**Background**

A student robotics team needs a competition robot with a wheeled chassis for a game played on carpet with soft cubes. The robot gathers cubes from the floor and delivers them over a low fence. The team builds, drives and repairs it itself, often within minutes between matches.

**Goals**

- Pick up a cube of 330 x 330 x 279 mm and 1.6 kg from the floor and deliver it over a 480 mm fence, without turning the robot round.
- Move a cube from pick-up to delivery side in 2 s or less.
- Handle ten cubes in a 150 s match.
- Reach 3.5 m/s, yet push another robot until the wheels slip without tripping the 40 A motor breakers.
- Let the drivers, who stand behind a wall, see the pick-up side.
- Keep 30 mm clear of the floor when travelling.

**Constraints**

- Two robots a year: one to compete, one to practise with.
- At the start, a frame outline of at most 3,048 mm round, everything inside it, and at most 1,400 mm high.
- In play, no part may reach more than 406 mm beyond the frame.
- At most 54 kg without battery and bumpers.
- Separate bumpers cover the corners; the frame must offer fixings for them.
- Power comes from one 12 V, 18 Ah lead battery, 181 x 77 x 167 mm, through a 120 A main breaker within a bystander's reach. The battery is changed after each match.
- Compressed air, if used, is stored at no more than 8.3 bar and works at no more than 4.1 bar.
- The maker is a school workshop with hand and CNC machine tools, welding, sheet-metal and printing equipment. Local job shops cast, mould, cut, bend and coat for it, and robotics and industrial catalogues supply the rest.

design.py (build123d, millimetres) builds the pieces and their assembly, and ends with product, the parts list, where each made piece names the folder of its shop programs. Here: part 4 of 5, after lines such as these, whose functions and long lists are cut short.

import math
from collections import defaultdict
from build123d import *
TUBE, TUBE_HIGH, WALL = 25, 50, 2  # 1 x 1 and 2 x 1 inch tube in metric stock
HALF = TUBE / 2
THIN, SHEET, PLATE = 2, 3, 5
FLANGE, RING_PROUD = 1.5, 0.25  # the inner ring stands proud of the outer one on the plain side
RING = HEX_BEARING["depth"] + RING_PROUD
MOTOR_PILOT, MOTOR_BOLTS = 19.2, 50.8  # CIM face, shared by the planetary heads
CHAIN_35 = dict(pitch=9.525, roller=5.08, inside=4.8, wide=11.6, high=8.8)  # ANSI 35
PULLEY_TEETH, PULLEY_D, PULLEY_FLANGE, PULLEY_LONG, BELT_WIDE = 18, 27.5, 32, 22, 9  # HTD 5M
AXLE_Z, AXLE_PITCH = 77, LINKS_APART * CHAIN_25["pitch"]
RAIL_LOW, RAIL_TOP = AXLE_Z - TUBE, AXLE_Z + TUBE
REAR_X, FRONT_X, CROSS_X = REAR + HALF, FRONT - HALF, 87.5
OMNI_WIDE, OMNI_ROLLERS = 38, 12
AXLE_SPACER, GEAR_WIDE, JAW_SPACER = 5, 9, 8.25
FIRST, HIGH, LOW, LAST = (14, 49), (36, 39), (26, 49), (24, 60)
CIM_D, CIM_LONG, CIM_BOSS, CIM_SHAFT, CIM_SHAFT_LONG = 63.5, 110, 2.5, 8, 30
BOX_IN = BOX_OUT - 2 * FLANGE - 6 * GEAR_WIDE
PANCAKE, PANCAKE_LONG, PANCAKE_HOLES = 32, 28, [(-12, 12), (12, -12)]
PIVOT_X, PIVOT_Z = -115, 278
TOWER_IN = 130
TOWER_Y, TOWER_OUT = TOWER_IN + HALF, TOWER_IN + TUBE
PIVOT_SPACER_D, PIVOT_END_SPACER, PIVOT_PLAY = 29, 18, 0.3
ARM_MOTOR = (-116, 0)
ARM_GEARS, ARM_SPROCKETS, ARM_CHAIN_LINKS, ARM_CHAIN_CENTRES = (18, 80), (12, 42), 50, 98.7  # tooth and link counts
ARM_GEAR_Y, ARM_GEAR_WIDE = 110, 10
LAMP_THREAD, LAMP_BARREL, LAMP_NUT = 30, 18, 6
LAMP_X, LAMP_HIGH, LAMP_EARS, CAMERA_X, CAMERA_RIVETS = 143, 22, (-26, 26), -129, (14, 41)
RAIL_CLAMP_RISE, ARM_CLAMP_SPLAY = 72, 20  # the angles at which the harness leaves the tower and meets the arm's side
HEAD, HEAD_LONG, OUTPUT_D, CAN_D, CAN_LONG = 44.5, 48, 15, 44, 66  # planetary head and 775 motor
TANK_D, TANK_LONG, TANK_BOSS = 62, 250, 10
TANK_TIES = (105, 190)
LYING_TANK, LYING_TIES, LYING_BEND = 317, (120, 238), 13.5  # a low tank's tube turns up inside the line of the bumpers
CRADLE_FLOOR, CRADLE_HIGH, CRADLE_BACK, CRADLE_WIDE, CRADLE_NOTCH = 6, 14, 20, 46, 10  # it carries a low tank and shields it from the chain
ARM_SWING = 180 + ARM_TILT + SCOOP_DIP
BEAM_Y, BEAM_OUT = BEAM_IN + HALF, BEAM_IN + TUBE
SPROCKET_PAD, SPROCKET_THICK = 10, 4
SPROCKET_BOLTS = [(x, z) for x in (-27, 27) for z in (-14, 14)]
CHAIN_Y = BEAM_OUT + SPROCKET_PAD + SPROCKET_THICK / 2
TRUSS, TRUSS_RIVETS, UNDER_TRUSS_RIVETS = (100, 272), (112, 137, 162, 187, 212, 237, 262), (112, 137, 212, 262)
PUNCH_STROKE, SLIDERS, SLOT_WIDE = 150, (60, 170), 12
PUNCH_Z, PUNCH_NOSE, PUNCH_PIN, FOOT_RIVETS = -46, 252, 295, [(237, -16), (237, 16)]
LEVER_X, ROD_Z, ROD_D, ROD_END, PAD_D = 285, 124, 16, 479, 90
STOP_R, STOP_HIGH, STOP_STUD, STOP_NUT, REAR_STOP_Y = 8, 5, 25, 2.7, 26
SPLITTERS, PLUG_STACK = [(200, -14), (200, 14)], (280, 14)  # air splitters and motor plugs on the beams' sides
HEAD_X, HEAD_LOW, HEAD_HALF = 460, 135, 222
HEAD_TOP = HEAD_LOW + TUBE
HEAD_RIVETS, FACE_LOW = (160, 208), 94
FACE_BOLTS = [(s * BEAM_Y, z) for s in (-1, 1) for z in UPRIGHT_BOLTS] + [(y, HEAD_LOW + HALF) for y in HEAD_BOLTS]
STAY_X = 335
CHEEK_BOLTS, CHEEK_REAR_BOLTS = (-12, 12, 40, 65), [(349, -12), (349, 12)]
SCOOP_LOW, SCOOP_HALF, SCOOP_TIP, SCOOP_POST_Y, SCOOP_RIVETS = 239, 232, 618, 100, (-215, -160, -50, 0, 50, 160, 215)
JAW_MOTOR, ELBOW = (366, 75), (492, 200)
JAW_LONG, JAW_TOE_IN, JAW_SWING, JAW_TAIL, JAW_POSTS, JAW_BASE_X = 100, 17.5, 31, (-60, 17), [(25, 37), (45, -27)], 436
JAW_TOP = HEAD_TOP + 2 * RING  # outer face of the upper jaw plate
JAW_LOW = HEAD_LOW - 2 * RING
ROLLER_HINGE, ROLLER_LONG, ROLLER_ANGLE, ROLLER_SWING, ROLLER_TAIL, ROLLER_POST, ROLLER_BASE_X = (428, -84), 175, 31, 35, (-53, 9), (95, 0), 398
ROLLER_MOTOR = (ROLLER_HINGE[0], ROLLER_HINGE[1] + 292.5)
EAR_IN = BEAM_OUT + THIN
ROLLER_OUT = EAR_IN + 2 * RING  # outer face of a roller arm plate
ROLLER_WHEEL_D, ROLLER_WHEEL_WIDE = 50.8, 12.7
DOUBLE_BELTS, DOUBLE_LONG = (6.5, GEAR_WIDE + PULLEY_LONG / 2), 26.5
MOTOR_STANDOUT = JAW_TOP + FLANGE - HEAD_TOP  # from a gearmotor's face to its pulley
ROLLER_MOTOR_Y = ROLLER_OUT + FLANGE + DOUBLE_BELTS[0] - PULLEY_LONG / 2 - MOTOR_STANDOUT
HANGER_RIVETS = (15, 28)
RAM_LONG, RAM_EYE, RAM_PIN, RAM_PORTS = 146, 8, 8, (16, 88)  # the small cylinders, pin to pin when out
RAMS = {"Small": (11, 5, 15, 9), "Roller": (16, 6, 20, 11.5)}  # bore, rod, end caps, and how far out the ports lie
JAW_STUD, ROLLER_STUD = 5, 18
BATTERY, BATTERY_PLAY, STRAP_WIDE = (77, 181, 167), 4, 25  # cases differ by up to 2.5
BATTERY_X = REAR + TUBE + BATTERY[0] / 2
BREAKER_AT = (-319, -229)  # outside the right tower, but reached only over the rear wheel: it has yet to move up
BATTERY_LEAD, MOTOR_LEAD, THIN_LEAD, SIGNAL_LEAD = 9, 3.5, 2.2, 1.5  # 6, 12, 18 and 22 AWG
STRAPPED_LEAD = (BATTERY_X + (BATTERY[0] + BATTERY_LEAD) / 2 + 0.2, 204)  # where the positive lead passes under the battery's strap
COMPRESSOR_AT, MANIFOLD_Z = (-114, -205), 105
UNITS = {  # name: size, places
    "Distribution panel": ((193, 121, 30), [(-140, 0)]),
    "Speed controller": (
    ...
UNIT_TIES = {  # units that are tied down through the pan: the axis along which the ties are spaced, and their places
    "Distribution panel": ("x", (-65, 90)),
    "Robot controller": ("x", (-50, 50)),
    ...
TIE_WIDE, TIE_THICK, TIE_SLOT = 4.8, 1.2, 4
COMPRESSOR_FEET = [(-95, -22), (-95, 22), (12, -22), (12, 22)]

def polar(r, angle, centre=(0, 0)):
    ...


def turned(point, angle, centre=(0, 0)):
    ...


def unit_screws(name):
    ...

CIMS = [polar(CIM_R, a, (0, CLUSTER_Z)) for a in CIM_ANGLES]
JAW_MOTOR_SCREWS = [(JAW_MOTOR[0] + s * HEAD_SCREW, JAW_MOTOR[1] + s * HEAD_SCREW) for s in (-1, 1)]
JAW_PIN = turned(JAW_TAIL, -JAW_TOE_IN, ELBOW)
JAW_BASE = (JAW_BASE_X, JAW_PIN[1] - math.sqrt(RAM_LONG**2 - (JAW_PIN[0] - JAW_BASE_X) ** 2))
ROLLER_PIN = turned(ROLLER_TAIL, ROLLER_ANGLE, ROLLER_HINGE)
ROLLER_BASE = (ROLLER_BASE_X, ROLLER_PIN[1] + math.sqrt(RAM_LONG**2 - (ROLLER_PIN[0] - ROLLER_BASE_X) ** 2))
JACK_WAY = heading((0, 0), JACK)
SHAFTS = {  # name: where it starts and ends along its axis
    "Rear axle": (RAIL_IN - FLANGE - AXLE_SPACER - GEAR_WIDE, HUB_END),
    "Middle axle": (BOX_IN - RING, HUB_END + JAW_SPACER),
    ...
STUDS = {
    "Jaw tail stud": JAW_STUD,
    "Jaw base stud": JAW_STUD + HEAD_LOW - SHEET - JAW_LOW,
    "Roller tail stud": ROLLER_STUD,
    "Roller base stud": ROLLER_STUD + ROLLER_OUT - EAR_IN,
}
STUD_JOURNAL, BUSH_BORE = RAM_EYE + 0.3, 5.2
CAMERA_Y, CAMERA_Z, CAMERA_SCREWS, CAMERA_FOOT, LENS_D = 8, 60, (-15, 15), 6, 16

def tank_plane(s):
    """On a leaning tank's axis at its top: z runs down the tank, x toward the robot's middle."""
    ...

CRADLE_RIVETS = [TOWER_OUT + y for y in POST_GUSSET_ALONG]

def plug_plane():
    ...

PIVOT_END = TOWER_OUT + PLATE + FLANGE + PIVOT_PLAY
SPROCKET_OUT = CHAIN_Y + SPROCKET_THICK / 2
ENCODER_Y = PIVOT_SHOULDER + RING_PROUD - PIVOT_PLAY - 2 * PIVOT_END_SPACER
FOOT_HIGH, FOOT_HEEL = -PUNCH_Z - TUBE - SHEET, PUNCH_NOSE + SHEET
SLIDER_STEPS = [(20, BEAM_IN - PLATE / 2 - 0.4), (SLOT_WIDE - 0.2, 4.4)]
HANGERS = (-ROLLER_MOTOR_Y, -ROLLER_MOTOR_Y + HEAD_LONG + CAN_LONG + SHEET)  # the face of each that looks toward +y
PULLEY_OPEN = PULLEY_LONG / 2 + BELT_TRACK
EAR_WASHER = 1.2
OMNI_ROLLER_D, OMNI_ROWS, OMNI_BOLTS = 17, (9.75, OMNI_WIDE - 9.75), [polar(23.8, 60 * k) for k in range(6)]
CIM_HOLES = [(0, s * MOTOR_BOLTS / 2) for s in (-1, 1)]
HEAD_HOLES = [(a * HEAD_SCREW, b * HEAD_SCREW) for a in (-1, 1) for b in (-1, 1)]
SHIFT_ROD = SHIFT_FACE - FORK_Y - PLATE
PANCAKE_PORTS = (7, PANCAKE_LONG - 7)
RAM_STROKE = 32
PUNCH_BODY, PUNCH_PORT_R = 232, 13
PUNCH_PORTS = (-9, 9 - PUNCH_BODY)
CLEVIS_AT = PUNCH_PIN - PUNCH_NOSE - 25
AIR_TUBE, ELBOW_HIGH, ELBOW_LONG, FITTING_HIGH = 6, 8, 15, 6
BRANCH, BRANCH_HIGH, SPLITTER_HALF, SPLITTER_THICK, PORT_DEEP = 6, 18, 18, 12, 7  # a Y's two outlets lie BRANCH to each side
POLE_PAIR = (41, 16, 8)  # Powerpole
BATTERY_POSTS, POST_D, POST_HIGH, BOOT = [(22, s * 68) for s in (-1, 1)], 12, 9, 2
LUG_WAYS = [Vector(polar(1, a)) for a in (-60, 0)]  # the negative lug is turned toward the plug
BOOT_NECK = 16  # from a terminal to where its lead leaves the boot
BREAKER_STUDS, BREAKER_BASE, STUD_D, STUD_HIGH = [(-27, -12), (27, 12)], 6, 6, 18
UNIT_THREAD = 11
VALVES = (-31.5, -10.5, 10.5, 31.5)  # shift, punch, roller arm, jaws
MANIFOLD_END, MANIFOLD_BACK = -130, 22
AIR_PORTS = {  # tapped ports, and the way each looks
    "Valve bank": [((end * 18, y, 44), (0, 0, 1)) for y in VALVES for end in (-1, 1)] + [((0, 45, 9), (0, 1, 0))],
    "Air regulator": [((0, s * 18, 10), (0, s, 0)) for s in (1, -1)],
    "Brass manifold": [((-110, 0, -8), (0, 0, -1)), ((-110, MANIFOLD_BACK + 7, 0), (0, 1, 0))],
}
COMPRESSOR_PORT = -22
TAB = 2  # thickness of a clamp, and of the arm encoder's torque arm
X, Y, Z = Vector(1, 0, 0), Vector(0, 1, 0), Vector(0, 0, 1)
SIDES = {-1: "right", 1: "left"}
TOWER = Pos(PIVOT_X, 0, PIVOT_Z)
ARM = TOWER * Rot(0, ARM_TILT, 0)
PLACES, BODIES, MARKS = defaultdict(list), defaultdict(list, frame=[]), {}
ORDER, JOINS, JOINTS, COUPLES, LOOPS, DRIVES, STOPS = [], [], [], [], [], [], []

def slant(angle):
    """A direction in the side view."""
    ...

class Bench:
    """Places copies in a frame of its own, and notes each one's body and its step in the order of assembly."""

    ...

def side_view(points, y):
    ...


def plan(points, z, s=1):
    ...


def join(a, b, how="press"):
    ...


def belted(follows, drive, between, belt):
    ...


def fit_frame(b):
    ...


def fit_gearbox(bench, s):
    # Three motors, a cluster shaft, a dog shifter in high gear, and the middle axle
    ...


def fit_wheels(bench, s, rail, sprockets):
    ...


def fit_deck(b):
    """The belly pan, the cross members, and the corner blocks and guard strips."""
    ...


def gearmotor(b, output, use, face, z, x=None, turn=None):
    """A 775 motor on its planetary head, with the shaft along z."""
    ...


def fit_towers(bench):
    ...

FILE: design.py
def fit_beams(b):
    """The two beams round the punch's carriage, with their truss plates, sprockets and cylinder."""
    punch = b.joint("punch", (SLIDERS[0], 0, 0), X, "slide", range=[0, PUNCH_STROKE])
    b.put_tube("Arm beam", (0, -BEAM_Y, 0))
    g = punch.aside("carriage")
    g.across("Punch lever", (0, 0), 1, -PLATE / 2, PLATE)
    for s in SIDES:
        g.put_all("Slider", [(x, s * PLATE / 2, 0) for x in SLIDERS], s * Y)
    reach = PLATE / 2 + sum(long for _, long in SLIDER_STEPS)
    g.bolts([(x, -reach, 0) for x in SLIDERS], -Y, 2 * reach)
    b.step(["@carriage"], Y)
    b.put_tube("Arm beam", (0, BEAM_Y, 0), way=Y)
    b.put("Truss plate", (0, 0, TUBE))
    b.rivets([(x, s * BEAM_Y, TUBE + SHEET) for x in TRUSS_RIVETS for s in SIDES], Z)
    g, nose = b.aside("punch cylinder"), Vector(PUNCH_NOSE, 0, PUNCH_Z)
    g.put("Cylinder plate", (0, 0, -TUBE - SHEET))
    g.put("Cylinder foot", (FOOT_HEEL, 0, -TUBE - SHEET), -Z, -X)
    g.rivets(plan(FOOT_RIVETS, -TUBE - 2 * SHEET), -Z, 2 * SHEET)
    ram = g.step([g.place("Punch cylinder", nose, X, -Z), g.on("punch").place("Punch piston", nose, X)], -X)
    g.put("Nose nut", nose + X * SHEET, X)
    g.on("punch").put("Jam nut", nose + X * CLEVIS_AT, -X, way=X)
    g.on("punch").put("Clevis", nose + X * CLEVIS_AT, X)
    b.step(["@punch cylinder"], -Z)
    clamp = (UNDER_TRUSS_RIVETS[1], BEAM_Y)
    b.rivets(plan([p for x in UNDER_TRUSS_RIVETS for s in SIDES if (p := (x, s * BEAM_Y)) != clamp], -TUBE - SHEET), -Z)
    MARKS["arm clamp"] = b.put_clamp("Harness clamp", (*clamp, -TUBE - SHEET - TAB), Z, -Vector(polar(1, -ARM_CLAMP_SPLAY)), -Z)
    b.rivets([(*clamp, -TUBE - SHEET - TAB)], -Z, TAB + SHEET + WALL)
    punch.bolts([(PUNCH_PIN, -6, PUNCH_Z)], -Y, 12)
    MARKS["punch"] = [b.elbow(nose + X * x + Y * PUNCH_PORT_R, Y, -X if k == 0 else X) for k, x in enumerate(PUNCH_PORTS)]
    DRIVES.append({"joint": "punch", "by": ram, "rated": 104, "peak": 116, "speed": 600, "brake": False})
    sprockets = {}
    for s in SIDES:
        b.across("Sprocket pad", (0, 0), s, BEAM_OUT, SPROCKET_PAD)
        sprockets[s] = b.across("Arm sprocket", (0, 0), s, BEAM_OUT + SPROCKET_PAD, SPROCKET_THICK)
        b.bolts(side_view(SPROCKET_BOLTS, s * (CHAIN_Y + SPROCKET_THICK / 2)), s * Y, TUBE + SPROCKET_PAD + SPROCKET_THICK)
    return sprockets


def fit_couplings(b):
    """Where the harness parts from the arm: four splitters for the pairs of cylinders, and a plug for each motor."""
    MARKS["splitters"] = []
    for x, z in SPLITTERS:
        for y in (BEAM_OUT, BEAM_OUT + SPLITTER_THICK):
            b.put("Air splitter", (x, y, z), Y)
            mouth = lambda way, dz: b.end((x + way * SPLITTER_HALF, y + SPLITTER_THICK / 2, z + dz), way * X)
            MARKS["splitters"].append((mouth(-1, 0), {s: mouth(1, s * BRANCH) for s in SIDES}))
    b.tapping(side_view(SPLITTERS, BEAM_OUT + 2 * SPLITTER_THICK), Y, 32)
    for s, (x, z), names, screw in ((-1, SPLITTERS[0], ["right jaw"], 16), (1, PLUG_STACK, ["roller", "left jaw"], 25)):
        for k, name in enumerate(names):
            _, MARKS[f"{name} plug"] = b.motor_plug((x, s * (BEAM_OUT + k * POLE_PAIR[2]), z), s * Y, X)
        b.tapping([(x, s * (BEAM_OUT + len(names) * POLE_PAIR[2]), z)], s * Y, screw)


def fit_head(b):
    """Uprights, cross tube and V plate, and the punch's rod and pad."""
    front, deck, punch, ears = HEAD_X + HALF, HEAD_TOP + SHEET, b.on("punch"), {}
    for s in SIDES:
        b.put_tube("Upright", (HEAD_X, s * BEAM_Y, 0), Y, Z, Z)
        b.across("Cheek", (0, 0), s, BEAM_OUT, THIN)
        b.bolts(side_view(CHEEK_REAR_BOLTS, s * EAR_IN), s * Y, TUBE + THIN)
        ears[s] = b.across("Roller ear", (0, 0), s, EAR_IN, PLATE)
        b.put_all("Ear washer", [(HEAD_X, s * (EAR_IN + PLATE), z) for z in CHEEK_BOLTS], s * Y)
        b.bolts([(HEAD_X, s * (EAR_IN + PLATE + EAR_WASHER), z) for z in CHEEK_BOLTS], s * Y, TUBE + THIN + PLATE + EAR_WASHER)
        b.put("Head stay", (STAY_X, s * BEAM_Y, TUBE))
        b.screws([(STAY_X, s * BEAM_Y, -TUBE)], -Z, 60)
    b.put_tube("Head tube", (HEAD_X, 0, HEAD_LOW + HALF), x=Y)
    b.put("Face plate", (front, 0, 0), X)
    b.put("Back plate", (HEAD_X - HALF - PLATE, 0, 0), X, way=-X)
    b.bolts([(front + SHEET, y, z) for y, z in FACE_BOLTS], X, SHEET + TUBE + PLATE)
    punch.put("Push rod", (LEVER_X, 0, ROD_Z), X, travel=210)
    punch.bolts([(LEVER_X, -ROD_D / 2, ROD_Z)], -Y, ROD_D)
    punch.put("Punch pad", (ROD_END, 0, ROD_Z), X)
    punch.screws([(ROD_END + PLATE, 0, ROD_Z)], X, 16)
    vee = b.put("Vee plate", (0, 0, HEAD_TOP))
    for s in SIDES:
        b.screws([(STAY_X, s * BEAM_Y, deck)], Z, 16)
        b.rivets([(HEAD_X, s * y, deck) for y in HEAD_RIVETS], Z)
        lower = b.put("Elbow plate", (0, 0, HEAD_LOW - SHEET * (s > 0)), s * Z, way=-Z)
        b.rivets([(HEAD_X, s * y, HEAD_LOW - SHEET) for y in HEAD_RIVETS], -Z)
        b.put("Scoop post", (HEAD_X, s * SCOOP_POST_Y, deck))
        b.screws([(HEAD_X, s * SCOOP_POST_Y, HEAD_LOW - SHEET)], -Z, 40)
        for z, face, seat in ((HEAD_TOP, -Z, vee), (HEAD_LOW, Z, lower)):
            join(b.bearing((ELBOW[0], s * ELBOW[1], z), face, f"{SIDES[s]} elbow"), seat)
    return ears


def fit_ram(b, name, size, mover, base, pin, z, studs, backs):
    """A small cylinder between two studs that stand along z; backs: how thick the piece under each stud is, or None where it is screwed to a post."""
    base, pin = Vector(base), Vector(pin)
    way = (pin - base).normalized()
    across = z.cross(way)
    barrel = b.joint(f"{name} barrel", base, z)
    piston = barrel.joint(f"{name} piston", base + way * RAM_PORTS[1], -way, "slide", range=[0, RAM_STROKE])
    for on, at, stud in zip((b, mover), (base, pin), studs):
        on.put(stud, at - z * (STUD_JOURNAL / 2 + STUDS[stud]), z)
    ram = b.step([barrel.place(f"{size} cylinder", base, way, across), piston.place(f"{size} piston", base, way, across)], z, 12)
    for on, at, stud, back in zip((b, mover), (base, pin), studs, backs):
        if back:
            on.bolts([at + z * STUD_JOURNAL / 2], z, STUD_JOURNAL + STUDS[stud] + back, 22)
        else:
            on.screws([at + z * STUD_JOURNAL / 2], z, 40)
    MARKS[name] = [barrel.elbow(base + way * d + z * RAMS[size][3], z, across * (-1 if across.X > 0 else 1)) for d in RAM_PORTS]
    LOOPS.append({"between": [piston.body, mover.body], "at": b.point(pin), "axis": b.way(z)})
    return ram

def fit_jaw(b, s):
    side, hinge = SIDES[s], Vector(ELBOW[0], s * ELBOW[1], 0)
    ahead = Vector(*polar(1, -s * JAW_TOE_IN))
    at = lambda p, z: Vector(*plan([turned(p, -JAW_TOE_IN, ELBOW)], z, s)[0])
    middle, tip, top = HEAD_LOW + HALF, (JAW_LONG, 0), JAW_TOP + FLANGE
    jaw = b.joint(f"{side} jaw", hinge + Z * middle, s * Z, range=[0, JAW_SWING])
    elbow = b.joint(f"{side} elbow", hinge + Z * middle, s * Z)
    wheels = jaw.joint(f"{side} jaw wheels", at(tip, middle), s * Z)
    face = Vector(JAW_MOTOR[0], s * JAW_MOTOR[1], HEAD_TOP)
    output = b.joint(f"{side} jaw motor", face, s * Z)
    inner = elbow.put("Belt pulley", hinge + Z * (middle - PULLEY_LONG / 2), way=X)
    lower = jaw.put("Jaw plate", hinge + Z * (JAW_LOW + PLATE * (s < 0)), s * Z, ahead, -Z, 5)
    for p, body in (((0, 0), elbow.body), (tip, wheels.body)):
        join(jaw.bearing(at(p, JAW_LOW), -Z, body), lower)
    jaw.put_all("Jaw post", [at(p, JAW_LOW + PLATE) for p in JAW_POSTS])
    jaw.screws([at(p, JAW_LOW) for p in JAW_POSTS], -Z, 16)
    wheels.put("Wheel spacer", at(tip, JAW_LOW + RING))
    outer = wheels.put("Belt pulley", at(tip, middle - PULLEY_LONG / 2))
    wheels.put("Wheel spacer", at(tip, middle + PULLEY_LONG / 2))
    belted(elbow.body, wheels.body, [inner, outer], jaw.put("Jaw belt", hinge + Z * (middle - BELT_WIDE / 2), x=ahead, way="threaded"))
    upper = jaw.put("Jaw plate", hinge + Z * (JAW_TOP - PLATE * (s > 0)), s * Z, ahead, Z)
    for p, body in (((0, 0), elbow.body), (tip, wheels.body)):
        join(jaw.bearing(at(p, JAW_TOP), Z, body), upper)
    jaw.screws([at(p, JAW_TOP) for p in JAW_POSTS], Z, 16)
    for on, p, shaft in ((elbow, (0, 0), "Elbow shaft"), (wheels, tip, "Jaw wheel shaft")):
        on.put(shaft, at(p, SHAFTS[shaft][0]), travel=120)
    motor = b.step(gearmotor(b, output.body, "Intake", face, Z), -Z, 40)
    b.screws(plan(JAW_MOTOR_SCREWS, HEAD_TOP + SHEET, s), Z, 12)
    g = b.aside(f"{side} elbow belt")  # the belt is laid round its loose pulleys, and the three slide on together
    driver, driven = g.step([output.place("Belt pulley", face + Z * MOTOR_STANDOUT), elbow.place("Belt pulley", hinge + Z * top)], Z)
    belt = g.put(
        "Elbow belt", face + Z * (MOTOR_STANDOUT + (PULLEY_LONG - BELT_WIDE) / 2), x=Vector(hinge.X - face.X, hinge.Y - face.Y, 0), way="threaded"
    )
    b.step([f"@{side} elbow belt"], Z)
    output.shaft_end(face + Z * (MOTOR_STANDOUT + PULLEY_LONG), Z)
    wheels.put("Jaw wheel", at(tip, top))
    wheels.put("Jaw wheel", at(tip, SHAFTS["Jaw wheel shaft"][0]), way=-Z)
    for on, p, shaft in ((elbow, (0, 0), "Elbow shaft"), (wheels, tip, "Jaw wheel shaft")):
        for z, end in zip(SHAFTS[shaft], (-Z, Z)):
            on.shaft_end(at(p, z), end, "Fender washer" if on is wheels or end.Z > 0 else "Washer")
    belted(output.body, elbow.body, [driver, driven], belt)
    level = JAW_LOW - JAW_STUD - STUD_JOURNAL / 2
    ram = fit_ram(b, jaw.body, "Small", jaw, *plan([JAW_BASE, JAW_PIN], level, s), -Z, ("Jaw base stud", "Jaw tail stud"), (SHEET, PLATE))
    DRIVES.append({"joint": jaw.body, "by": ram, "rated": 1.8, "peak": 2.3, "speed": 120, "brake": False})
    DRIVES.append({"joint": wheels.body, "by": motor[::2], "rated": 0.65, "peak": 1.4, "speed": 11000, "brake": False, "with": jaw.body})


def fit_roller(b, ears):
    at = lambda p, y: Vector(*side_view([turned(p, ROLLER_ANGLE, ROLLER_HINGE)], y)[0])
    hinge, tip, face = (0, 0), (ROLLER_LONG, 0), ROLLER_OUT + FLANGE
    arm = b.joint("roller arm", at(hinge, 0), Y, range=[0, ROLLER_SWING], after={"arm": 90})  # with the arm down in front, the floor is in its way
    idler = b.joint("roller hinge shaft", at(hinge, 0), Y)
    roller = arm.joint("roller", at(tip, 0), Y)
    for s in SIDES:
        join(b.bearing(at(hinge, s * EAR_IN), -s * Y, idler.body), ears[s])
    idler.put("Hinge spacer", at(hinge, FLANGE - EAR_IN), Y, way=-Z)
    for s in SIDES:
        g = arm.aside(f"{SIDES[s]} roller plate")
        plate = g.across("Roller plate", ROLLER_HINGE, s, ROLLER_OUT - PLATE, PLATE, ROLLER_ANGLE)
        for p, body in ((hinge, idler.body), (tip, roller.body)):
            join(g.bearing(at(p, s * ROLLER_OUT), s * Y, body), plate)
        b.step([f"@{SIDES[s]} roller plate"], s * Y, 130)
        if s < 0:
            for name, p in (("Roller post", ROLLER_POST), ("Tail post", ROLLER_TAIL)):
                arm.put(name, at(p, PLATE - ROLLER_OUT), Y, way=-Z)
            for on, p, shaft in ((idler, hinge, "Roller hinge shaft"), (roller, tip, "Roller shaft")):
                on.put(shaft, at(p, SHAFTS[shaft][0]), Y, travel=200)
            y = RING - ROLLER_OUT
            for name in ["Gear spacer", "Green wheel"] * 5 + ["Gear spacer"]:
                roller.put(name, at(tip, y), Y, travel=250)
                y += GEAR_WIDE if name == "Gear spacer" else ROLLER_WHEEL_WIDE
        arm.screws([at(ROLLER_POST, s * ROLLER_OUT)], s * Y, 16)
    double = idler.put("Double pulley", at(hinge, -face), -Y)
    fit_scoop(b, double)  # the motor's belt takes the inner track, so it goes on first
    long = {"Gear spacer": GEAR_WIDE, "Blue pulley": PULLEY_OPEN, "Pulley flange": PULLEY_LONG - PULLEY_OPEN}
    for s, drive in ((-1, ["Blue pulley", "Pulley flange"]), (1, ["Green wheel", "Gear spacer"])):
        y = face
        for name in ["Gear spacer", *drive, "Gear spacer", "Green wheel", "Grey wheel", "Grey wheel", "Red wheel", "Red wheel", "Green wheel"]:
            MARKS[name] = roller.put(name, at(tip, s * y), s * Y, travel=125)
            y += long.get(name, ROLLER_WHEEL_WIDE)
            if name == "Blue pulley":
                belt = arm.across("Roller belt", ROLLER_HINGE, s, face + DOUBLE_BELTS[1] - BELT_WIDE / 2, BELT_WIDE, ROLLER_ANGLE, "threaded")
    for on, p, shaft in ((idler, hinge, "Roller hinge shaft"), (roller, tip, "Roller shaft")):
        for y, end in zip(SHAFTS[shaft], (-Y, Y)):
            on.shaft_end(at(p, y), end)
    belted(idler.body, roller.body, [double, MARKS["Blue pulley"]], belt)
    rams = [
        fit_ram(
            b,
            f"{side} roller",
            "Roller",
            arm,
            *side_view([ROLLER_BASE, ROLLER_PIN], s * (ROLLER_OUT + ROLLER_STUD + STUD_JOURNAL / 2)),
            s * Y,
            ("Roller base stud", "Roller tail stud"),
            (THIN, None),
        )
        for s, side in SIDES.items()
    ]
    DRIVES.append({"joint": arm.body, "by": rams[0], "rated": 7, "peak": 8.6, "speed": 120, "brake": False})


def fit_scoop(bench, double):
    """The scoop and its tube, which also carries the roller's motor."""
    b = bench.aside("scoop")
    b.put_tube("Scoop tube", (HEAD_X, 0, SCOOP_LOW + HALF), x=Y)
    face = Vector(ROLLER_MOTOR[0], -ROLLER_MOTOR_Y, ROLLER_MOTOR[1])
    output = b.joint("roller motor", face, Y)
    for y in HANGERS:
        b.put("Motor hanger", (ROLLER_MOTOR[0], y, ROLLER_MOTOR[1]), -Y, way=-X if y < 0 else Y)
        b.rivets([(HEAD_X - HALF - SHEET, y - d, SCOOP_LOW + HALF) for d in HANGER_RIVETS], -X)
        if y < 0:
            motor = b.step(gearmotor(b, output.body, "Intake", face, -Y, slant(45)), Y)
            b.screws([face - Y * SHEET + Z * k * MOTOR_BOLTS / 2 for k in (-1, 1)], -Y, 12)
    driver = output.put("Blue pulley", face - Y * MOTOR_STANDOUT, -Y)
    b.put("Scoop", (HEAD_X, 0, SCOOP_LOW + TUBE))
    b.put_all("Flush rivet", [(HEAD_X, y, SCOOP_LOW + TUBE + SHEET) for y in SCOOP_RIVETS], Z, travel=11)
    bench.step(["@scoop"], Z)
    bench.screws([(HEAD_X, s * SCOOP_POST_Y, SCOOP_LOW + TUBE) for s in SIDES], Z, 35)
    belt = bench.across("Motor belt", ROLLER_HINGE, -1, ROLLER_OUT + FLANGE + DOUBLE_BELTS[0] - BELT_WIDE / 2, BELT_WIDE, 90, "threaded")
    bench.on(output.body).put("Pulley flange", face - Y * (MOTOR_STANDOUT + PULLEY_OPEN), -Y, travel=10)
    bench.on(output.body).shaft_end(face - Y * (MOTOR_STANDOUT + PULLEY_LONG), -Y)
    belted(output.body, "roller hinge shaft", [driver, double], belt)
    DRIVES.append({"joint": "roller", "by": motor[::2], "rated": 0.6, "peak": 1.3, "speed": 11000, "brake": False, "with": "roller arm"})


def fit_arm(bench, jack_sprockets):
    tower = bench.on(frame=TOWER)
    tower.joint("arm", (0, 0, 0), -Y, range=[0, ARM_SWING])
    b = bench.aside("arm", "arm").on(frame=ARM)
    sprockets = fit_beams(b)
    fit_couplings(b)
    ears = fit_head(b)
    for s in SIDES:
        fit_jaw(b, s)
    fit_roller(b, ears)
    bench.step(["@arm"], Z, 330)
    arm = bench.on("arm", ARM)
    for s in SIDES:
        arm.put("Pivot spacer", (0, s * SPROCKET_OUT, 0), s * Y, way=Z)
    arm.put("Pivot shaft", (0, 0, 0), Y, way=-Y, travel=2 * PIVOT_END + 5)
    for s in SIDES:
        for k in (0, 1) if s < 0 else (1,):  # on the left the encoder's rotor is the first
            arm.put("Pivot end spacer", (0, s * (ENCODER_Y + k * PIVOT_END_SPACER), 0), s * Y, travel=50)
        join(bench.on(frame=ARM).bearing((0, s * (TOWER_OUT + PLATE), 0), s * Y, "arm", kind="Pivot bearing"), MARKS[f"{SIDES[s]} pivot plate"])
        arm.shaft_end((0, s * PIVOT_END, 0), s * Y, "Fender washer")
        chain = tower.across("Arm chain", (0, 0), s, CHAIN_Y - CHAIN_35["wide"] / 2, CHAIN_35["wide"], JACK_WAY, "threaded")
        belted("jack shaft", "arm", [jack_sprockets[s], sprockets[s]], chain)
    STOPS.extend(
        [
            {"joint": "arm", "at": 0, "between": ["Cylinder plate-1", MARKS["Front pillar"]]},
            {"joint": "arm", "at": ARM_SWING, "between": ["Truss plate-1", MARKS["Rear pillar"]]},
        ]
    )


def fit_tank(b, name, way, travel=40, plugged=False):
    g, far = b.aside(name), Z * (TANK_LONG + TANK_BOSS)
    tank = g.put("Air tank", (0, 0, 0))
    MARKS[name] = [g.fitting(-Z * TANK_BOSS, -Z, "Tank fitting"), g.put("Tank plug", far) if plugged else g.fitting(far, Z, "Tank fitting")]
    b.step([f"@{name}"], way, travel)
    return tank


def fit_leaning_tank(b, s):
    side, t = SIDES[s], b.on(frame=tank_plane(s).location)
    tank = fit_tank(t, f"{side} tank", -X)
    for z in TANK_TIES:
        tie = t.put("Tank tie", (0, 0, z), way="tied")
        join(tie, tank, "tie"), join(tie, MARKS[f"{side} saddle"], "tie")


def fit_low_tank(b, s):
    side, r, back = SIDES[s], TANK_D / 2, CROSS_X + HALF
    cradle = b.put(f"{side.capitalize()} tank cradle", (back, 0, RAIL_TOP), way=X)
    b.rivets([(back + SHEET, s * y, RAIL_TOP + HALF) for y in CRADLE_RIVETS], X)
    lying = Plane((back + r, s * LYING_TANK, RAIL_TOP + CRADLE_FLOOR + r), X, -s * Y)
    tank = fit_tank(b.on(frame=lying.location), f"{side} low tank", (X + 2 * s * Y).normalized(), 15, True)
    for y in LYING_TIES:
        tie = b.across("Deck tie", (back, RAIL_TOP), s, y, TIE_WIDE, way="tied")
        join(tie, tank, "tie"), join(tie, cradle, "tie")


def fit_robot():
    b = Bench()
    rails = fit_frame(b)
    for s in SIDES:
        fit_wheels(b, s, rails[s], fit_gearbox(b, s))
    fit_deck(b)
    sprockets = fit_towers(b)
    for s in SIDES:
        fit_low_tank(b, s)
    fit_arm(b, sprockets)
    for s in SIDES:
        fit_leaning_tank(b, s)


def copies(name, piece):
    return [piece.moved(place) for place in PLACES[name]]


# ================================================================ what each piece is
ALUMINIUM, STRONG_ALLOY, SHEET_ALLOY = "aluminium 6061-T6", "aluminium 7075-T6", "aluminium 5052-H32"
STEEL, SHAFT_STEEL, BRONZE, NYLON, ACETAL = "steel C45", "alloy steel 42CrMo4", "phosphor bronze", "PA12", "acetal (POM)"
BARE, BLUE, DARK_BLUE, BLACK, VIOLET = "aluminium", "#1c6fd6 paint", "#1743b0 anodised aluminium", "#1a1a1c anodised aluminium", "#3a3fd0 plastic"
MADE = [
    (
        ALUMINIUM,
        BARE,
        [
            "Drive rail", "Rear tube", "Front stub", "Cross tube", "Cross stub", "Corner block", "Side stub", "Stub spacer", "Stub tie",
            "Rear post", "Front post", "Top rail",
        ],
    ),
    (
        ALUMINIUM,
        BARE,
        ["Arm beam", "Upright", "Head tube", "Scoop tube", "Traction wheel", "Shift post", "Gearbox standoff", "Front pillar", "Rear pillar"],
    ),
    (
        STRONG_ALLOY,
        BARE,
        ["Rear axle", "Middle axle", "Front axle", "Cluster shaft", "Elbow shaft", "Jaw wheel shaft", "Roller hinge shaft", "Roller shaft", "Guard strip"],
    ),
    (ALUMINIUM, BARE, ["Jaw tail stud", "Jaw base stud", "Roller tail stud", "Roller base stud", "Tail post", "Short sleeve", "Long sleeve"]),
    (ALUMINIUM, DARK_BLUE, ["Head stay", "Scoop post", "Jaw post", "Roller post"]),
    (ALUMINIUM, BLUE, ["Corner gusset", "Under gusset", "Post gusset", "Tower gusset", "Pivot plate", "Motor plate", "Shift plate", "Sprocket pad"]),
    (ALUMINIUM, BLUE, ["Truss plate", "Cylinder plate", "Punch lever", "Face plate", "Back plate", "Vee plate", "Elbow plate"]),
    (ALUMINIUM, BLACK, ["Gearbox outer plate", "Gearbox inner plate", "Shift fork", "Bearing block", "Belly pan"]),
    (STRONG_ALLOY, BLACK, ["Arm sprocket", "Jack sprocket"]),
    (ALUMINIUM, "#5a5a5c anodised aluminium", ["Cheek", "Push rod"]),
    (SHEET_ALLOY, BLUE, ["Post bracket", "Knee bracket", "Cylinder foot"]),
    (SHEET_ALLOY, BARE, ["Motor hanger"]),
    (STEEL, "blackened steel", ["Pivot shaft"]),
    (STEEL, "steel", ["Shift rail"]),
    (SHAFT_STEEL, "blackened steel", ["Jack shaft"]),
    (BRONZE, "bronze", ["Fork guide"]),
    ("PC", "clear", ["Scoop", "Jaw plate", "Roller plate", "Roller ear", "Punch pad"]),
    (
        ACETAL,
        "black plastic",
        ["Axle spacer", "Gear spacer", "Wheel spacer", "Jack middle spacer", "Jack side spacer", "Slider", "Pivot spacer", "Pivot end spacer"],
    ),
    (ACETAL, "#1743b0 plastic", ["Hinge spacer"]),
    (NYLON, "#2470dc plastic", ["Corner plug", "Stub plug"]),
    (NYLON, VIOLET, ["Chain guide", "Encoder bridge", "Lamp holder", "Camera mount", "Blue pulley", "Pulley flange", "Double pulley"]),
    (NYLON, "black plastic", ["Motor cowl", "Right tank saddle", "Left tank saddle", "Battery fence", "Power stand"]),
    (NYLON, "black plastic", ["Right tank cradle", "Left tank cradle"]),
]


def bought(name, finish, material, grams=None, threads=(), **more):
    """threads: (male, size, pitch, from, to)."""
    listed = [dict(zip(("male", "d", "pitch", "from", "to"), t)) for t in threads]
    return {
        "bought": name, "finish": finish, "material": material, **({"grams": grams} if grams else {}),
        **({"threads": listed} if listed else {}), **more,
    }


def holes_down(size, pitch, points, z0, z1):
    return [(False, size, pitch, [*p, z0], [*p, z1]) for p in points]


def side_ports(r, heights):
    return [(False, 5, 0.8, [0, r, z], [0, r - 5, z]) for z in heights]


def port_threads(name):
    return [(False, 5, 0.8, list(at), list(Vector(at) - Vector(way) * PORT_DEEP)) for at, way in AIR_PORTS.get(name, [])]


def bought_pieces():
    # Every screw that ends in a tapped hole has a nylon locking patch
    steel, plastic, rubber = STEEL, "ABS", "rubber NBR"
    cim, omni, stout = "CIM motor 12 V 337 W, 5330 rpm", "omni wheel 6 inch, double row, 1/2 inch hex", "air cylinder 16 x 32 mm with rod eye"
    pancake, small, long = "pancake air cylinder 19 x 6 mm", "air cylinder 11 x 32 mm with rod eye", "air cylinder 19 x 150 mm, nose mount"
    elbow, lamp, encoder = "push-in elbow M5 for 6 mm tube", "robot signal light 12 V 1 W, amber", "absolute hollow-shaft encoder 5 V with torque arm"
    stem = [(True, 5, 0.8, [0, 0, 0], [0, 0, -6])]
    pieces = {
        "Lock nut": {"bought": "ISO7040 M5"},
        "Nose nut": {"bought": "ISO4035 M16x1.5"},
        "Jam nut": {"bought": "ISO4035 M6"},
        "Stop nut": {"bought": "ISO4035 M5"},
        "Spring pin": bought("spring pin ISO 8752, 4 x 8", "blackened steel", "spring steel"),
        "Flush rivet": bought("countersunk blind rivet 4.8 mm, grip 5 mm", BARE, SHEET_ALLOY, set=True),
        "Ear washer": bought("large washer ISO 7093, 5.3 x 15", "zinc steel", "mild steel S235"),
        "Fender washer": bought("fender washer 6.4 x 32", "zinc steel", "mild steel S235"),
        "Washer": bought("large washer ISO 7093, 6.4 x 18", "zinc steel", "mild steel S235"),
        "Drive motor": bought(cim, "black paint", steel, 870, holes_down(5, 0.8, CIM_HOLES, 0, -10)),
        "Drive rotor": bought(cim, "steel", steel, 400),
        "Motor key": bought("parallel key DIN 6885, 2 x 2 x 8", "steel", steel),
        "Pinion spacer": bought("spacer for an 8 mm motor shaft", "steel", steel),
        "Pinion clip": bought("push-on retaining clip for an 8 mm shaft", "blackened steel", "spring steel"),
        "Shifter shaft": bought("hardened shaft of a two-speed dog shifter", "steel", SHAFT_STEEL),
        "Gear bush": bought("bronze bush 15 x 17 of a dog gear", "bronze", BRONZE),
        "Shifter collar": bought("hardened dog ring of a two-speed shifter, three dogs a side", "steel", SHAFT_STEEL),
        "Shift cylinder": bought(
            pancake,
            BARE,
            ALUMINIUM,
            55,
            holes_down(4, 0.7, [(a * 12, b * 12) for a in (-1, 1) for b in (-1, 1)], 0, PANCAKE_LONG) + side_ports(PANCAKE / 2, PANCAKE_PORTS),
        ),
        "Shift piston": bought(pancake, "steel", "stainless steel 304", 30, holes_down(4, 0.7, [(0, 0)], -SHIFT_ROD, 10 - SHIFT_ROD)),
        "Small cylinder": bought(small, "stainless steel", "stainless steel 304", 45, side_ports(RAMS["Small"][3], RAM_PORTS)),
        "Small piston": bought(small, "stainless steel", "stainless steel 304", 20),
        "Roller cylinder": bought(stout, "stainless steel", "stainless steel 304", 65, side_ports(RAMS["Roller"][3], RAM_PORTS)),
        "Roller piston": bought(stout, "stainless steel", "stainless steel 304", 28),
        "Punch cylinder": bought(
            long, "stainless steel", "stainless steel 304", 140, side_ports(PUNCH_PORT_R, PUNCH_PORTS) + [(True, 16, 1.5, [0, 0, 14], [0, 0, 0])]
        ),
        "Punch piston": bought(long, "stainless steel", "stainless steel 304", 50, [(True, 6, 1, [0, 0, CLEVIS_AT + 9], [0, 0, CLEVIS_AT - 4])]),
        "Clevis": bought("rod clevis M6", "zinc steel", "mild steel S235", 20, holes_down(6, 1, [(0, 0)], 0, 11)),
        "Air elbow": bought(elbow, "white plastic", "PBT-GF30", 4, [(True, 5, 0.8, [0, 0, 0], [0, 0, -4])]),
        "Release collar": bought(elbow, "#f07818 plastic", ACETAL),
        "Tank fitting": bought("straight push-in fitting M5 for 6 mm tube", "white plastic", "PBT-GF30", threads=stem),
        "Valve fitting": bought("brass push-in fitting M5 for 6 mm tube", "brass", "brass CW617N", threads=stem),
        "Branch fitting": bought("push-in Y fitting M5 for two 6 mm tubes", "black plastic", "PBT-GF30", 8, stem),
        "Tank plug": bought("blanking plug M5", "brass", "brass CW617N", threads=stem),
        "Air splitter": bought("push-in Y union for 6 mm tube, with fixing hole", "black plastic", "PBT-GF30", 8),
        "Air tank": bought(
            "plastic air tank 535 ml, 8.6 bar",
            "black plastic",
            "PP",
            230,
            holes_down(5, 0.8, [(0, 0)], -TANK_BOSS, 0) + holes_down(5, 0.8, [(0, 0)], TANK_LONG + TANK_BOSS, TANK_LONG),
        ),
        "Compressor": bought(
            "air compressor 12 V 120 W",
            BARE,
            "aluminium A380",
            1090,
            holes_down(4, 0.7, COMPRESSOR_FEET, 0, UNIT_THREAD) + [
                (False, 10, 1, [COMPRESSOR_PORT, 0, MANIFOLD_Z], [COMPRESSOR_PORT + 10, 0, MANIFOLD_Z])
            ],
        ),
        "Brass manifold": bought(
            "brass tees and nipples with relief valve set to 8.3 bar and vent cock",
            "brass",
            "brass CW617N",
            380,
            [(True, 10, 1, [0, 0, 0], [8, 0, 0]), (False, 10, 1, [MANIFOLD_END, 0, 0], [MANIFOLD_END + 10, 0, 0]), *port_threads("Brass manifold")],
        ),
        "Pressure switch": bought("pressure switch, opens at 7.9 bar", "zinc steel", "brass CW617N", 70, [(True, 10, 1, [0, 0, 0], [0, 0, -8])]),
        "Tread": bought("ribbed nitrile tread strip, 32 mm", "#3f78d0 plastic", "rubber NBR"),
        "Tread lacing": bought("wire hook belt lacing with its pin", "stainless steel", "stainless steel 304"),
        "Omni hub": bought(omni, "black plastic", "PA6-GF30", 230, holes_down(5, 0.8, OMNI_BOLTS, OMNI_WIDE - 2, OMNI_WIDE - 18)),
        "Omni rollers": bought(omni, "#b4b4b6 plastic", "TPU", 75),
        "Jaw wheel": bought("compliant wheel 4 inch, 50 A", "#5f78dc plastic", "TPU", 110),
        "Drive chain": bought("roller chain ANSI 25, 106 links", "blackened steel", steel, 90),
        "Arm chain": bought("roller chain ANSI 35, 50 links", "#4a4744 paint", steel, 160),
        "Drive sprocket": bought("sprocket ANSI 25, 18 teeth, 1/2 inch hex", BLACK, STRONG_ALLOY),
        "Belt pulley": bought("pulley HTD 5M, 18 teeth, 1/2 inch hex", BLACK, ALUMINIUM),
        "Motor pinion": bought("hardened pinion module 1.25, 14 teeth, keyed", "steel", SHAFT_STEEL),
        "Battery": bought("sealed lead battery 12 V 18 Ah", "#b9bcc0 plastic", plastic, 5700),
        "Battery strap": bought("hook and loop strap 25 mm", "#d8707a plastic", "fabric"),
        "Battery plug": bought("battery connector SB50, 120 A", "#d0281e plastic", "PC", 35),
        "Plug strap": bought("hook and loop strap 20 mm", "#d0281e plastic", "fabric"),
        "Motor plug": bought("keyed connector pair Powerpole, two poles, 45 A", "#d0281e plastic", "PC", 10),
        "Terminal boot": bought("insulating boot for a battery terminal", "black rubber", "rubber EPDM"),
        "Stud boot": bought("insulating boot for an M6 stud", "black rubber", "rubber EPDM"),
        "Main breaker": bought("main circuit breaker 120 A with stop button", "black plastic", "PBT-GF30 V0", 110),
        "Lamp body": bought(lamp, "black plastic", "PC", 25, [(True, LAMP_THREAD, 1.5, [0, 0, 0], [0, 0, -LAMP_BARREL - LAMP_NUT])]),
        "Lamp nut": bought("panel nut M30 x 1.5", VIOLET, "PA6", threads=holes_down(LAMP_THREAD, 1.5, [(0, 0)], 0, LAMP_NUT)),
        "Lamp lens": bought(lamp, "#ff8c0a plastic", "PC", 15),
        "Camera": bought("wide-angle USB camera 5 V 1 W", "black plastic", plastic, 40, holes_down(4, 0.7, [(0, z) for z in CAMERA_SCREWS], 0, 13)),
        "Axle encoder": bought("magnetic encoder 5 V, 1024 counts", "#a8a8a8 plastic", plastic, 8),
        "Magnet screw": bought(
            "hexagon screw M6 x 12 with an encoder's magnet in its head",
            "stainless steel",
            "stainless steel 304",
            8,
            [(True, 6, 1, [0, 0, 0], [0, 0, -12])],
        ),
        "Arm encoder": bought(encoder, "black plastic", plastic, 25),
        "Encoder rotor": bought(encoder, BARE, ALUMINIUM, 15),
        "Harness clamp": bought("nylon cable clamp 26 mm", "black plastic", "PA6"),
        "Cable clamp": bought("nylon cable clamp 8 mm", "black plastic", "PA6"),
        "Rubber stop": bought(
            "rubber buffer 16 x 13, 90 Shore A, with M5 x 25 stud", "black rubber", rubber, 7, [(True, 5, 0.8, [0, 0, 0], [0, 0, -STOP_STUD])]
        ),
    }
    for kind, name, grams in (
        ("Hex", "FR8ZZ, 1/2 inch hex bore", (13, 8)), ("Large", "F6000ZZ", (13, 8)), ("Small", "F6900ZZ", (7, 4)), ("Pivot", "F6903ZZ", (12, 7))
    ):
        pieces |= {
            f"{kind} bearing {ring}": bought(f"flanged ball bearing {name}", "steel", "bearing steel 100Cr6", g)
            for ring, g in zip(("outer", "inner"), grams)
        }
    for use, ratio, finish, end in (("Arm", 50, "zinc steel", TOWER_OUT - ARM_GEAR_Y), ("Intake", 10, "#4c4946 paint", MOTOR_STANDOUT + PULLEY_LONG)):
        name = f"775 motor 12 V 347 W with planetary gearbox {ratio}:1"
        pieces[f"{use} gearhead"] = bought(name, "#38383a paint", ALUMINIUM, 230, holes_down(5, 0.8, HEAD_HOLES, 0, -12))
        pieces[f"{use} motor"] = bought(name, finish, steel, 360)
        pieces[f"{use} output"] = bought(name, "steel", steel, 60, holes_down(6, 1, [(0, 0)], end, end - 14))
    gears = {
        "First gear": FIRST[1], "High pinion": HIGH[0], "Low pinion": LOW[0], "Last pinion": LAST[0],
        "Axle gear": LAST[1], "Arm pinion": ARM_GEARS[0], "Arm gear": ARM_GEARS[1],
    }
    pieces |= {name: bought(f"hard-anodised spur gear module 1.25, {teeth} teeth", "#77766e paint", STRONG_ALLOY) for name, teeth in gears.items()}
    pieces["Arm gear"]["bought"] += ", drilled for the arm's lock pin"
    for name, (_, teeth) in (("High gear", HIGH), ("Low gear", LOW)):
        pieces[name] = bought(f"hardened dog gear module 1.25, {teeth} teeth, three pockets", "blackened steel", SHAFT_STEEL)
    pieces |= {
        f"{colour} wheel": bought(f"compliant wheel 2 inch, {shore} A", finish, "TPU", 16)
        for colour, shore, finish in (("Green", 35, "#74c832 plastic"), ("Red", 45, "#b84850 plastic"), ("Grey", 60, "#55555a plastic"))
    }
    pieces |= {
        name: bought(f"timing belt HTD {round(2 * centres + 5 * PULLEY_TEETH)}-5M-9", "black rubber", "rubber CR") for name, centres in BELTS.items()
    }
    ties = ["Tank", "Deck", "Rail", "Motor", *UNIT_TIES]
    pieces |= {f"{name} tie": bought("nylon cable tie 4.8 mm", "black plastic", "PA6", flexible=True) for name in ties}
    for name, text, finish, grams in (
        ("Distribution panel", "power distribution panel 12 V 120 A with 40 A and 30 A breakers and 20 A and 10 A fuses", "#26262a plastic", 720),
        ("Speed controller", "motor controller 12 V 60 A, CAN", "#45474c paint", 100),
        ("Robot controller", "roboRIO robot controller 12 V 5 W", "#8a8d92 plastic", 330),
        ("Gyro", "three-axis gyro 5 V", "black plastic", 12),
        ("Radio", "robot radio 12 V 6 W", "white plastic", 140),
        ("Radio regulator", "voltage regulator module 12 V 2 A", "black plastic", 50),
        ("Pneumatic module", "pneumatic control module 12 V 17 A, CAN", "black plastic", 62),
        ("Valve bank", "four 5/2 solenoid valves 12 V 1 W on a manifold with exhaust throttles, base tapped M4", "#c8c8c4 paint", 420),
        ("Air regulator", "air regulator 4.1 bar with two gauges, base tapped M4", "black plastic", 240),
    ):
        pieces[name] = bought(text, finish, plastic, grams, holes_down(4, 0.7, unit_screws(name), 0, UNIT_THREAD) + port_threads(name))
    for name in PLACES:
        kind, _, size = name.rpartition(" ")
        if kind == "Screw":
            pieces[name] = {"bought": f"ISO7380 {size}", "finish": "zinc steel"}
        elif kind == "Cap screw":
            pieces[name] = {"bought": f"ISO4762 {size}", "finish": "zinc steel"}
        elif kind == "Tapping screw":
            pieces[name] = {"bought": f"TAPPING 2.9x{size}"}
        elif kind == "Rivet":
            pieces[name] = bought(f"blind rivet 4.8 mm, grip {size} mm", BARE, SHEET_ALLOY, set=True)
    return pieces


CUBE = (330, 330, 279)
CUBE_AT = (ROD_END + PLATE + CUBE[0] / 2, 0, SCOOP_LOW + TUBE - CUBE[2] / 2)  # its middle, as it lies on the scoop against the punch
BELTS = {"Jaw belt": JAW_LONG, "Elbow belt": math.dist(JAW_MOTOR, ELBOW), "Roller belt": ROLLER_LONG, "Motor belt": ROLLER_MOTOR[1] - ROLLER_HINGE[1]}


# ================================================================ wires and air tubes
RED, DARK, GREY, ORANGE, BLUE_TUBE = "#d8342a plastic", "black rubber", "#b8b8bc plastic", "#e8642c plastic", "#1f62d8 plastic"
POWER, CAN_BUS = (RED, DARK), ("#e0c020 plastic", "#2c8c3c plastic")
FRAME, ON_ARM, CABLES = Bench(), Bench(ARM, "arm"), []
HARNESS_PLACES = [polar(9.3, 45 * k) for k in range(8)] + [(0, 0)]


def ways_along(route):
    """The direction at each point of a route: out of its first terminal, through a clamp or between its neighbours, into its last."""
    at = [p[1] for p in route]
    runs = [(b - a).normalized() for a, b in zip(at, at[1:])]
    return [route[0][2] or runs[0], *(p[2] or (a + b).normalized() for p, a, b in zip(route[1:], runs, runs[1:])), -(route[-1][2] or -runs[-1])]


def beside(route, offset):
    """A route that runs alongside another without twisting round it."""
    shifted, ways = [], ways_along(route)
    across = ways[0].cross(X if abs(ways[0].X) < 0.7 else Z).normalized()
    for (body, at, out), before, way in zip(route, ways[:1] + ways, ways):
        across -= (before + way) * (across.dot(way) / (1 + before.dot(way)))
        shifted.append((body, at + across * offset[0] + way.cross(across) * offset[1], out))
    return shifted


def lay(d, finish, *route):
    rounded_to = lambda v, digits: [round(c, digits) for c in v]
    CABLES.append(
        {"d": d, "finish": finish, "through": [[p[0], rounded_to(p[1], 2), rounded_to(way, 3)] for p, way in zip(route, ways_along(route))]}
    )


def lay_pair(d, *route, finishes=POWER):
    for finish, side in zip(finishes, (-1, 1)):
        lay(d, finish, *beside(route, (side * (d / 2 + 0.05), 0)))


def on_unit(name, dx, dy, z=None, copy=0, way=Z):
    """A terminal of a unit on the belly pan, on its lid unless a height is given."""
    size, places = UNITS[name]
    return FRAME.end((places[copy][0] + dx, places[copy][1] + dy, RAIL_LOW + (z or size[2])), way)


def arch(a, b, rise=18):
    """From one terminal over to another."""
    middle = (a[1] + b[1]) / 2
    return [a, *FRAME.via((middle.X, middle.Y, max(a[1].Z, b[1].Z) + rise)), b]


def panel(x, s):
    return on_unit("Distribution panel", x, s * 51, 38)


def controller(k, end, dy=0):
    return on_unit("Speed controller", end * 29.5, dy, copy=k)


def lay_supply():
    plug, (x, z) = Bench(plug_plane().location), STRAPPED_LEAD
    lugs = [Vector(BATTERY_X + dx, y, RAIL_LOW + BATTERY[2] + BATTERY_LEAD / 2 + BOOT + 0.5) for dx, y in BATTERY_POSTS]
    minus, plus = (FRAME.end(at + way * POST_D / 2, way) for at, way in zip(lugs, LUG_WAYS))
    inner, outer = ([plug.end((e * 34, s * 8, 0), e * X) for s in (-1, 1)] for e in (-1, 1))
    studs = [FRAME.end(Vector(*BREAKER_AT, RAIL_LOW + BREAKER_BASE + STUD_HIGH) + Vector(*p), Z) for p in BREAKER_STUDS]
    inlets = [on_unit("Distribution panel", -82, s * 12, 42) for s in (-1, 1)]
    strapped = [FRAME.end((x, s * STRAP_WIDE / 2, z), -Y) for s in (1, -1)]
    lay(BATTERY_LEAD, RED, plus, *FRAME.via((-262, 48, 218)), *strapped, *FRAME.via((-270, -58, 208), (-265, -100, 234)), inner[1])
    lay(BATTERY_LEAD, DARK, minus, FRAME.end(lugs[0] + LUG_WAYS[0] * BOOT_NECK, LUG_WAYS[0]), *FRAME.via((-285, -112, 230)), inner[0])
    lay(BATTERY_LEAD, RED, outer[1], *FRAME.via((-312, -238, 196), (-342, -240, 190), (-347, -241, 140)), studs[0])
    back = FRAME.via((-330, -220, 184), (-338, -206, 140), (-312, -182, 112), (-256, -158, 112), (-240, -110, 122), (-228, -44, 126))
    lay(BATTERY_LEAD, DARK, outer[0], *back, inlets[0])
    lay(BATTERY_LEAD, RED, studs[1], *FRAME.via((-282, -204, 112), (-244, -166, 122), (-226, -100, 140), (-220, -20, 140)), inlets[1])
    lay_pair(THIN_LEAD, panel(-56, 1), *FRAME.via((-204, 84, 112)), on_unit("Robot controller", 63, -50, 35))
    lay_pair(THIN_LEAD, *arch(panel(-20, -1), on_unit("Radio regulator", 0, 17, 25)))
    lay_pair(
        THIN_LEAD,
        panel(-56, -1),
        *FRAME.via((-212, -76, 106), (-246, -140, 96), (-282, -150, 96)),
        on_unit("Pneumatic module", 22, 19, 25),
    )
    lay_pair(
        THIN_LEAD, on_unit("Radio regulator", 16, 17, 25), *FRAME.via((-142, -90, 116), (-142, 0, 118), (-142, 120, 104)), on_unit("Radio", 10, -44)
    )
    module = lambda dx: on_unit("Pneumatic module", dx, -19, 25)
    lay_pair(
        MOTOR_LEAD,
        module(22),
        *FRAME.via((-278, -193, 96), (-252, -203, 98)),
        FRAME.end((COMPRESSOR_AT[0] - 113, COMPRESSOR_AT[1], RAIL_LOW + 46), -X),
    )
    lay_pair(
        SIGNAL_LEAD,
        module(-22),
        *FRAME.via((-344, -192, 120), (-332, -198, 152)),
        FRAME.end((COMPRESSOR_AT[0] + COMPRESSOR_PORT + MANIFOLD_END - 48, COMPRESSOR_AT[1], RAIL_LOW + MANIFOLD_Z), -X),
    )
    for k, y in enumerate(VALVES):
        lane = [
            (-304 + 5 * k, -166 + 3 * k, 88), (-252, -172 + 3 * k, 84), (-200, -172 + 3 * k, 84), (-120, -170 + 3 * k, 86), (-54 + 3 * k, -130, 86),
            (-40 + 3 * k, -68, 88), (-26, y - 8, 87),
        ]
        lay_pair(SIGNAL_LEAD, on_unit("Pneumatic module", -12 + 7 * k, 19, 25), *FRAME.via(*lane), on_unit("Valve bank", -28, y, 34, way=-X))


def lay_drive_wires(s):
    """The three controllers beside a gearbox feed its upper, front and rear motor."""
    cap, first = s * (BOX_IN - PLATE - CIM_LONG + 8), 0 if s < 0 else 3
    lead = lambda motor, angle: FRAME.end(Vector(CIMS[motor][0], cap, AXLE_Z + CIMS[motor][1]) + slant(angle) * CIM_D / 2, slant(angle))
    lay_pair(MOTOR_LEAD, *arch(panel(84, s), controller(first, -1)))
    lay_pair(MOTOR_LEAD, *arch(panel(74, s), controller(first + 1, -1), 20))
    lay_pair(MOTOR_LEAD, controller(first, 1), *FRAME.via((48, s * 88, 104), (76, s * 100, 150), (62, s * 106, 204)), lead(0, 0))
    lay_pair(MOTOR_LEAD, controller(first + 1, 1), lead(2, -90))
    if s > 0:
        lay_pair(MOTOR_LEAD, panel(64, s), *FRAME.via((-66, 84, 114), (-20, 136, 108)), controller(first + 2, 1))
    else:
        loop = FRAME.via(
            (-86, -90, 124), (-122, -150, 170), (-124, -170, 232), (-92, -169, 262), (10, -172, 256), (52, -166, 216), (66, -126, 198),
            (73, -118, 156), (54, -136, 108),
        )
        lay_pair(MOTOR_LEAD, panel(64, s), *loop, controller(first + 2, 1), finishes=(ORANGE, DARK))
    lay_pair(MOTOR_LEAD, controller(first + 2, -1), *FRAME.via((-32, s * 130, 100)), lead(1, -90))


def lay_arm_motor_wires(s):
    k, (fixed, free) = 8 if s < 0 else 9, MARKS[f"{SIDES[s]} arm plug"]
    can = FRAME.end((PIVOT_X + ARM_MOTOR[0] - 14, s * (TOWER_OUT + HEAD_LONG + CAN_LONG), PIVOT_Z), (-X + s * Y * 0.7).normalized())
    lay_pair(MOTOR_LEAD, *arch(panel(-30, s), controller(k, 1)))
    lay_pair(MOTOR_LEAD, controller(k, -1), *FRAME.via((-214, s * 128, 140), (-232, s * 166, 204), (-262, s * 172, 252), (-262, s * 190, 275)), free)
    lay_pair(MOTOR_LEAD, fixed, *FRAME.via((-262, s * 258, PIVOT_Z), (-260, s * 275, PIVOT_Z)), can)

def lay_signal_wires():
    inputs = lambda dy: on_unit("Robot controller", 63, dy, 35)
    stops = [
        inputs(-38), *(controller(k, 0, 6.5) for k in (9, 7, 10, 5, 4, 3, 0, 1, 2, 6, 8)), panel(-44, -1), on_unit("Pneumatic module", 16, 19, 25)
    ]
    stops[1:-2] = [(body, at + Z * 3, out) for body, at, out in stops[1:-2]]
    detours = {6: [(-18, 60, 104), (-18, -60, 104)], 12: [(-206, -80, 104), (-244, -142, 90), (-284, -146, 92)]}
    for k, (a, b) in enumerate(zip(stops, stops[1:])):
        lay_pair(SIGNAL_LEAD, *([a, *FRAME.via(*detours[k]), b] if k in detours else arch(a, b, 12)), finishes=CAN_BUS)
    lay(3, GREY, *arch(on_unit("Robot controller", 25, -60), on_unit("Gyro", 0, 6)))
    lay(5, BLUE_TUBE, *arch(inputs(50), on_unit("Radio", -20, 43), 24))
    lay(
        3.5,
        DARK,
        inputs(38),
        *FRAME.via((-214, 200, 160), (-206, 186, 250), (-208, 186, 330), (-222, 180, 358)),
        FRAME.end((PIVOT_X + CAMERA_X + 15, TOWER_Y + 24, PIVOT_Z + TUBE + CAMERA_Z), Y),
    )
    lay(3, GREY, inputs(-26), *FRAME.via((-190, 140, 120), (-134, 124, 200)), FRAME.end((PIVOT_X, TOWER_IN - 6, PIVOT_Z - 24), -Z))
    lamp = FRAME.end((PIVOT_X + LAMP_X, LAMP_BARREL + LAMP_NUT - TOWER_Y, PIVOT_Z + TUBE + LAMP_HIGH), Y)
    way = FRAME.via((-186, 110, 124), (-160, 0, 124), (-146, -126, 146)) + [MARKS["lamp clamp"]]
    way += FRAME.via((-88, -164, 198), (-88, -168, 296), (-78, -152, 313), (-60, -132, 313), (-20, -118, 312), (16, -102, 322))
    lay_pair(THIN_LEAD, inputs(-14), *way, lamp, finishes=(ORANGE, DARK))
    for s, side in SIDES.items():
        across = FRAME.via(
            (-186, 120, 132), (-132, 0, 130), (-84, -150, 176), (-74, -210, 190), (-72, -246, 160)
        ) if s < 0 else FRAME.via((-186, 226, 110), (-110, 246, 134))
        rail = [
            (-72, 274, 122), (-52, 285, 110), (0, 285, 109), (54, 284, 109), (68, 264, 109), (68, 240, 102), (90, 232, 90), (172, 240, 94),
            (232, 240, 112),
        ] + [(290, 238, 118)] * (s > 0)
        lay(3, GREY, inputs(12 + 8 * s), *across, *FRAME.via(*((x, s * y, z) for x, y, z in rail)), MARKS[f"{side} encoder"])


def lay_air_supply():
    """From the manifold to the four tanks, through the left one to regulator and valves; and from the first valve to the shift cylinders."""
    (tee, branch), regulator, valves = (MARKS[name] for name in ("Brass manifold", "Air regulator", "Valve bank"))
    air = lambda *route: lay(AIR_TUBE, DARK, *route)

    def into_low_tank(s):
        """A quarter turn from above into the tank's fitting."""
        _, at, out = port = MARKS[f"{SIDES[s]} low tank"][0]
        up, turns = slant(110), (polar(1, 90), polar(1, 45))
        return [*(FRAME.end(at + (out * sin + up * (1 - cos)) * LYING_BEND, -out * cos - up * sin) for cos, sin in turns), port]

    air(tee, *FRAME.via((-250, -226, 122), (-230, -272, 110), (-192, -290, 116)), MARKS["right tank"][1])
    loop = FRAME.via(
        (-112, -150, 412), (-92, -160, 380), (-98, -172, 290), (-98, -176, 244), (-70, -180, 240), (-22, -182, 272), (18, -204, 282),
        (62, -260, 266), (94, -322, 220),
    )
    air(MARKS["right tank"][0], *loop, *into_low_tank(-1))
    air(branch[-1], *FRAME.via((-250, -100, 157), (-250, 150, 140), (-238, 246, 118), (-196, 290, 116)), MARKS["left tank"][1])
    loop = FRAME.via((-240, -100, 157), (-238, 130, 140), (-190, 214, 124), (-110, 256, 146), (-60, 296, 166), (76, 326, 184))
    air(branch[1], *loop, *into_low_tank(1))
    loop = FRAME.via((-184, 138, 402), (-212, 136, 360), (-208, 152, 320), (-198, 176, 298), (-196, 180, 220), (-156, 222, 130), (-112, 244, 72))
    air(MARKS["left tank"][0], *loop, regulator[0])
    air(regulator[1], *FRAME.via((-56, 146, 60), (-48, 84, 60), (-24, 62, 60), (2, 65, 60)), valves[-1])
    for s, side in SIDES.items():
        for end, port in zip((1, -1), MARKS[f"{side} shift"]):
            lane = [
                (36 + 12 * end, s * 70 - 4, 128), (79 + 4 * end, s * 104, 140 - 4 * end), (84 + 4 * end, s * 108, 196),
                (60 + 4 * end, s * 128, 230), (50 + 4 * end, s * 216, 232), (42 + 14 * end, s * 280, 249),
            ]
            air(valves[end > 0][s], *FRAME.via(*lane), port)
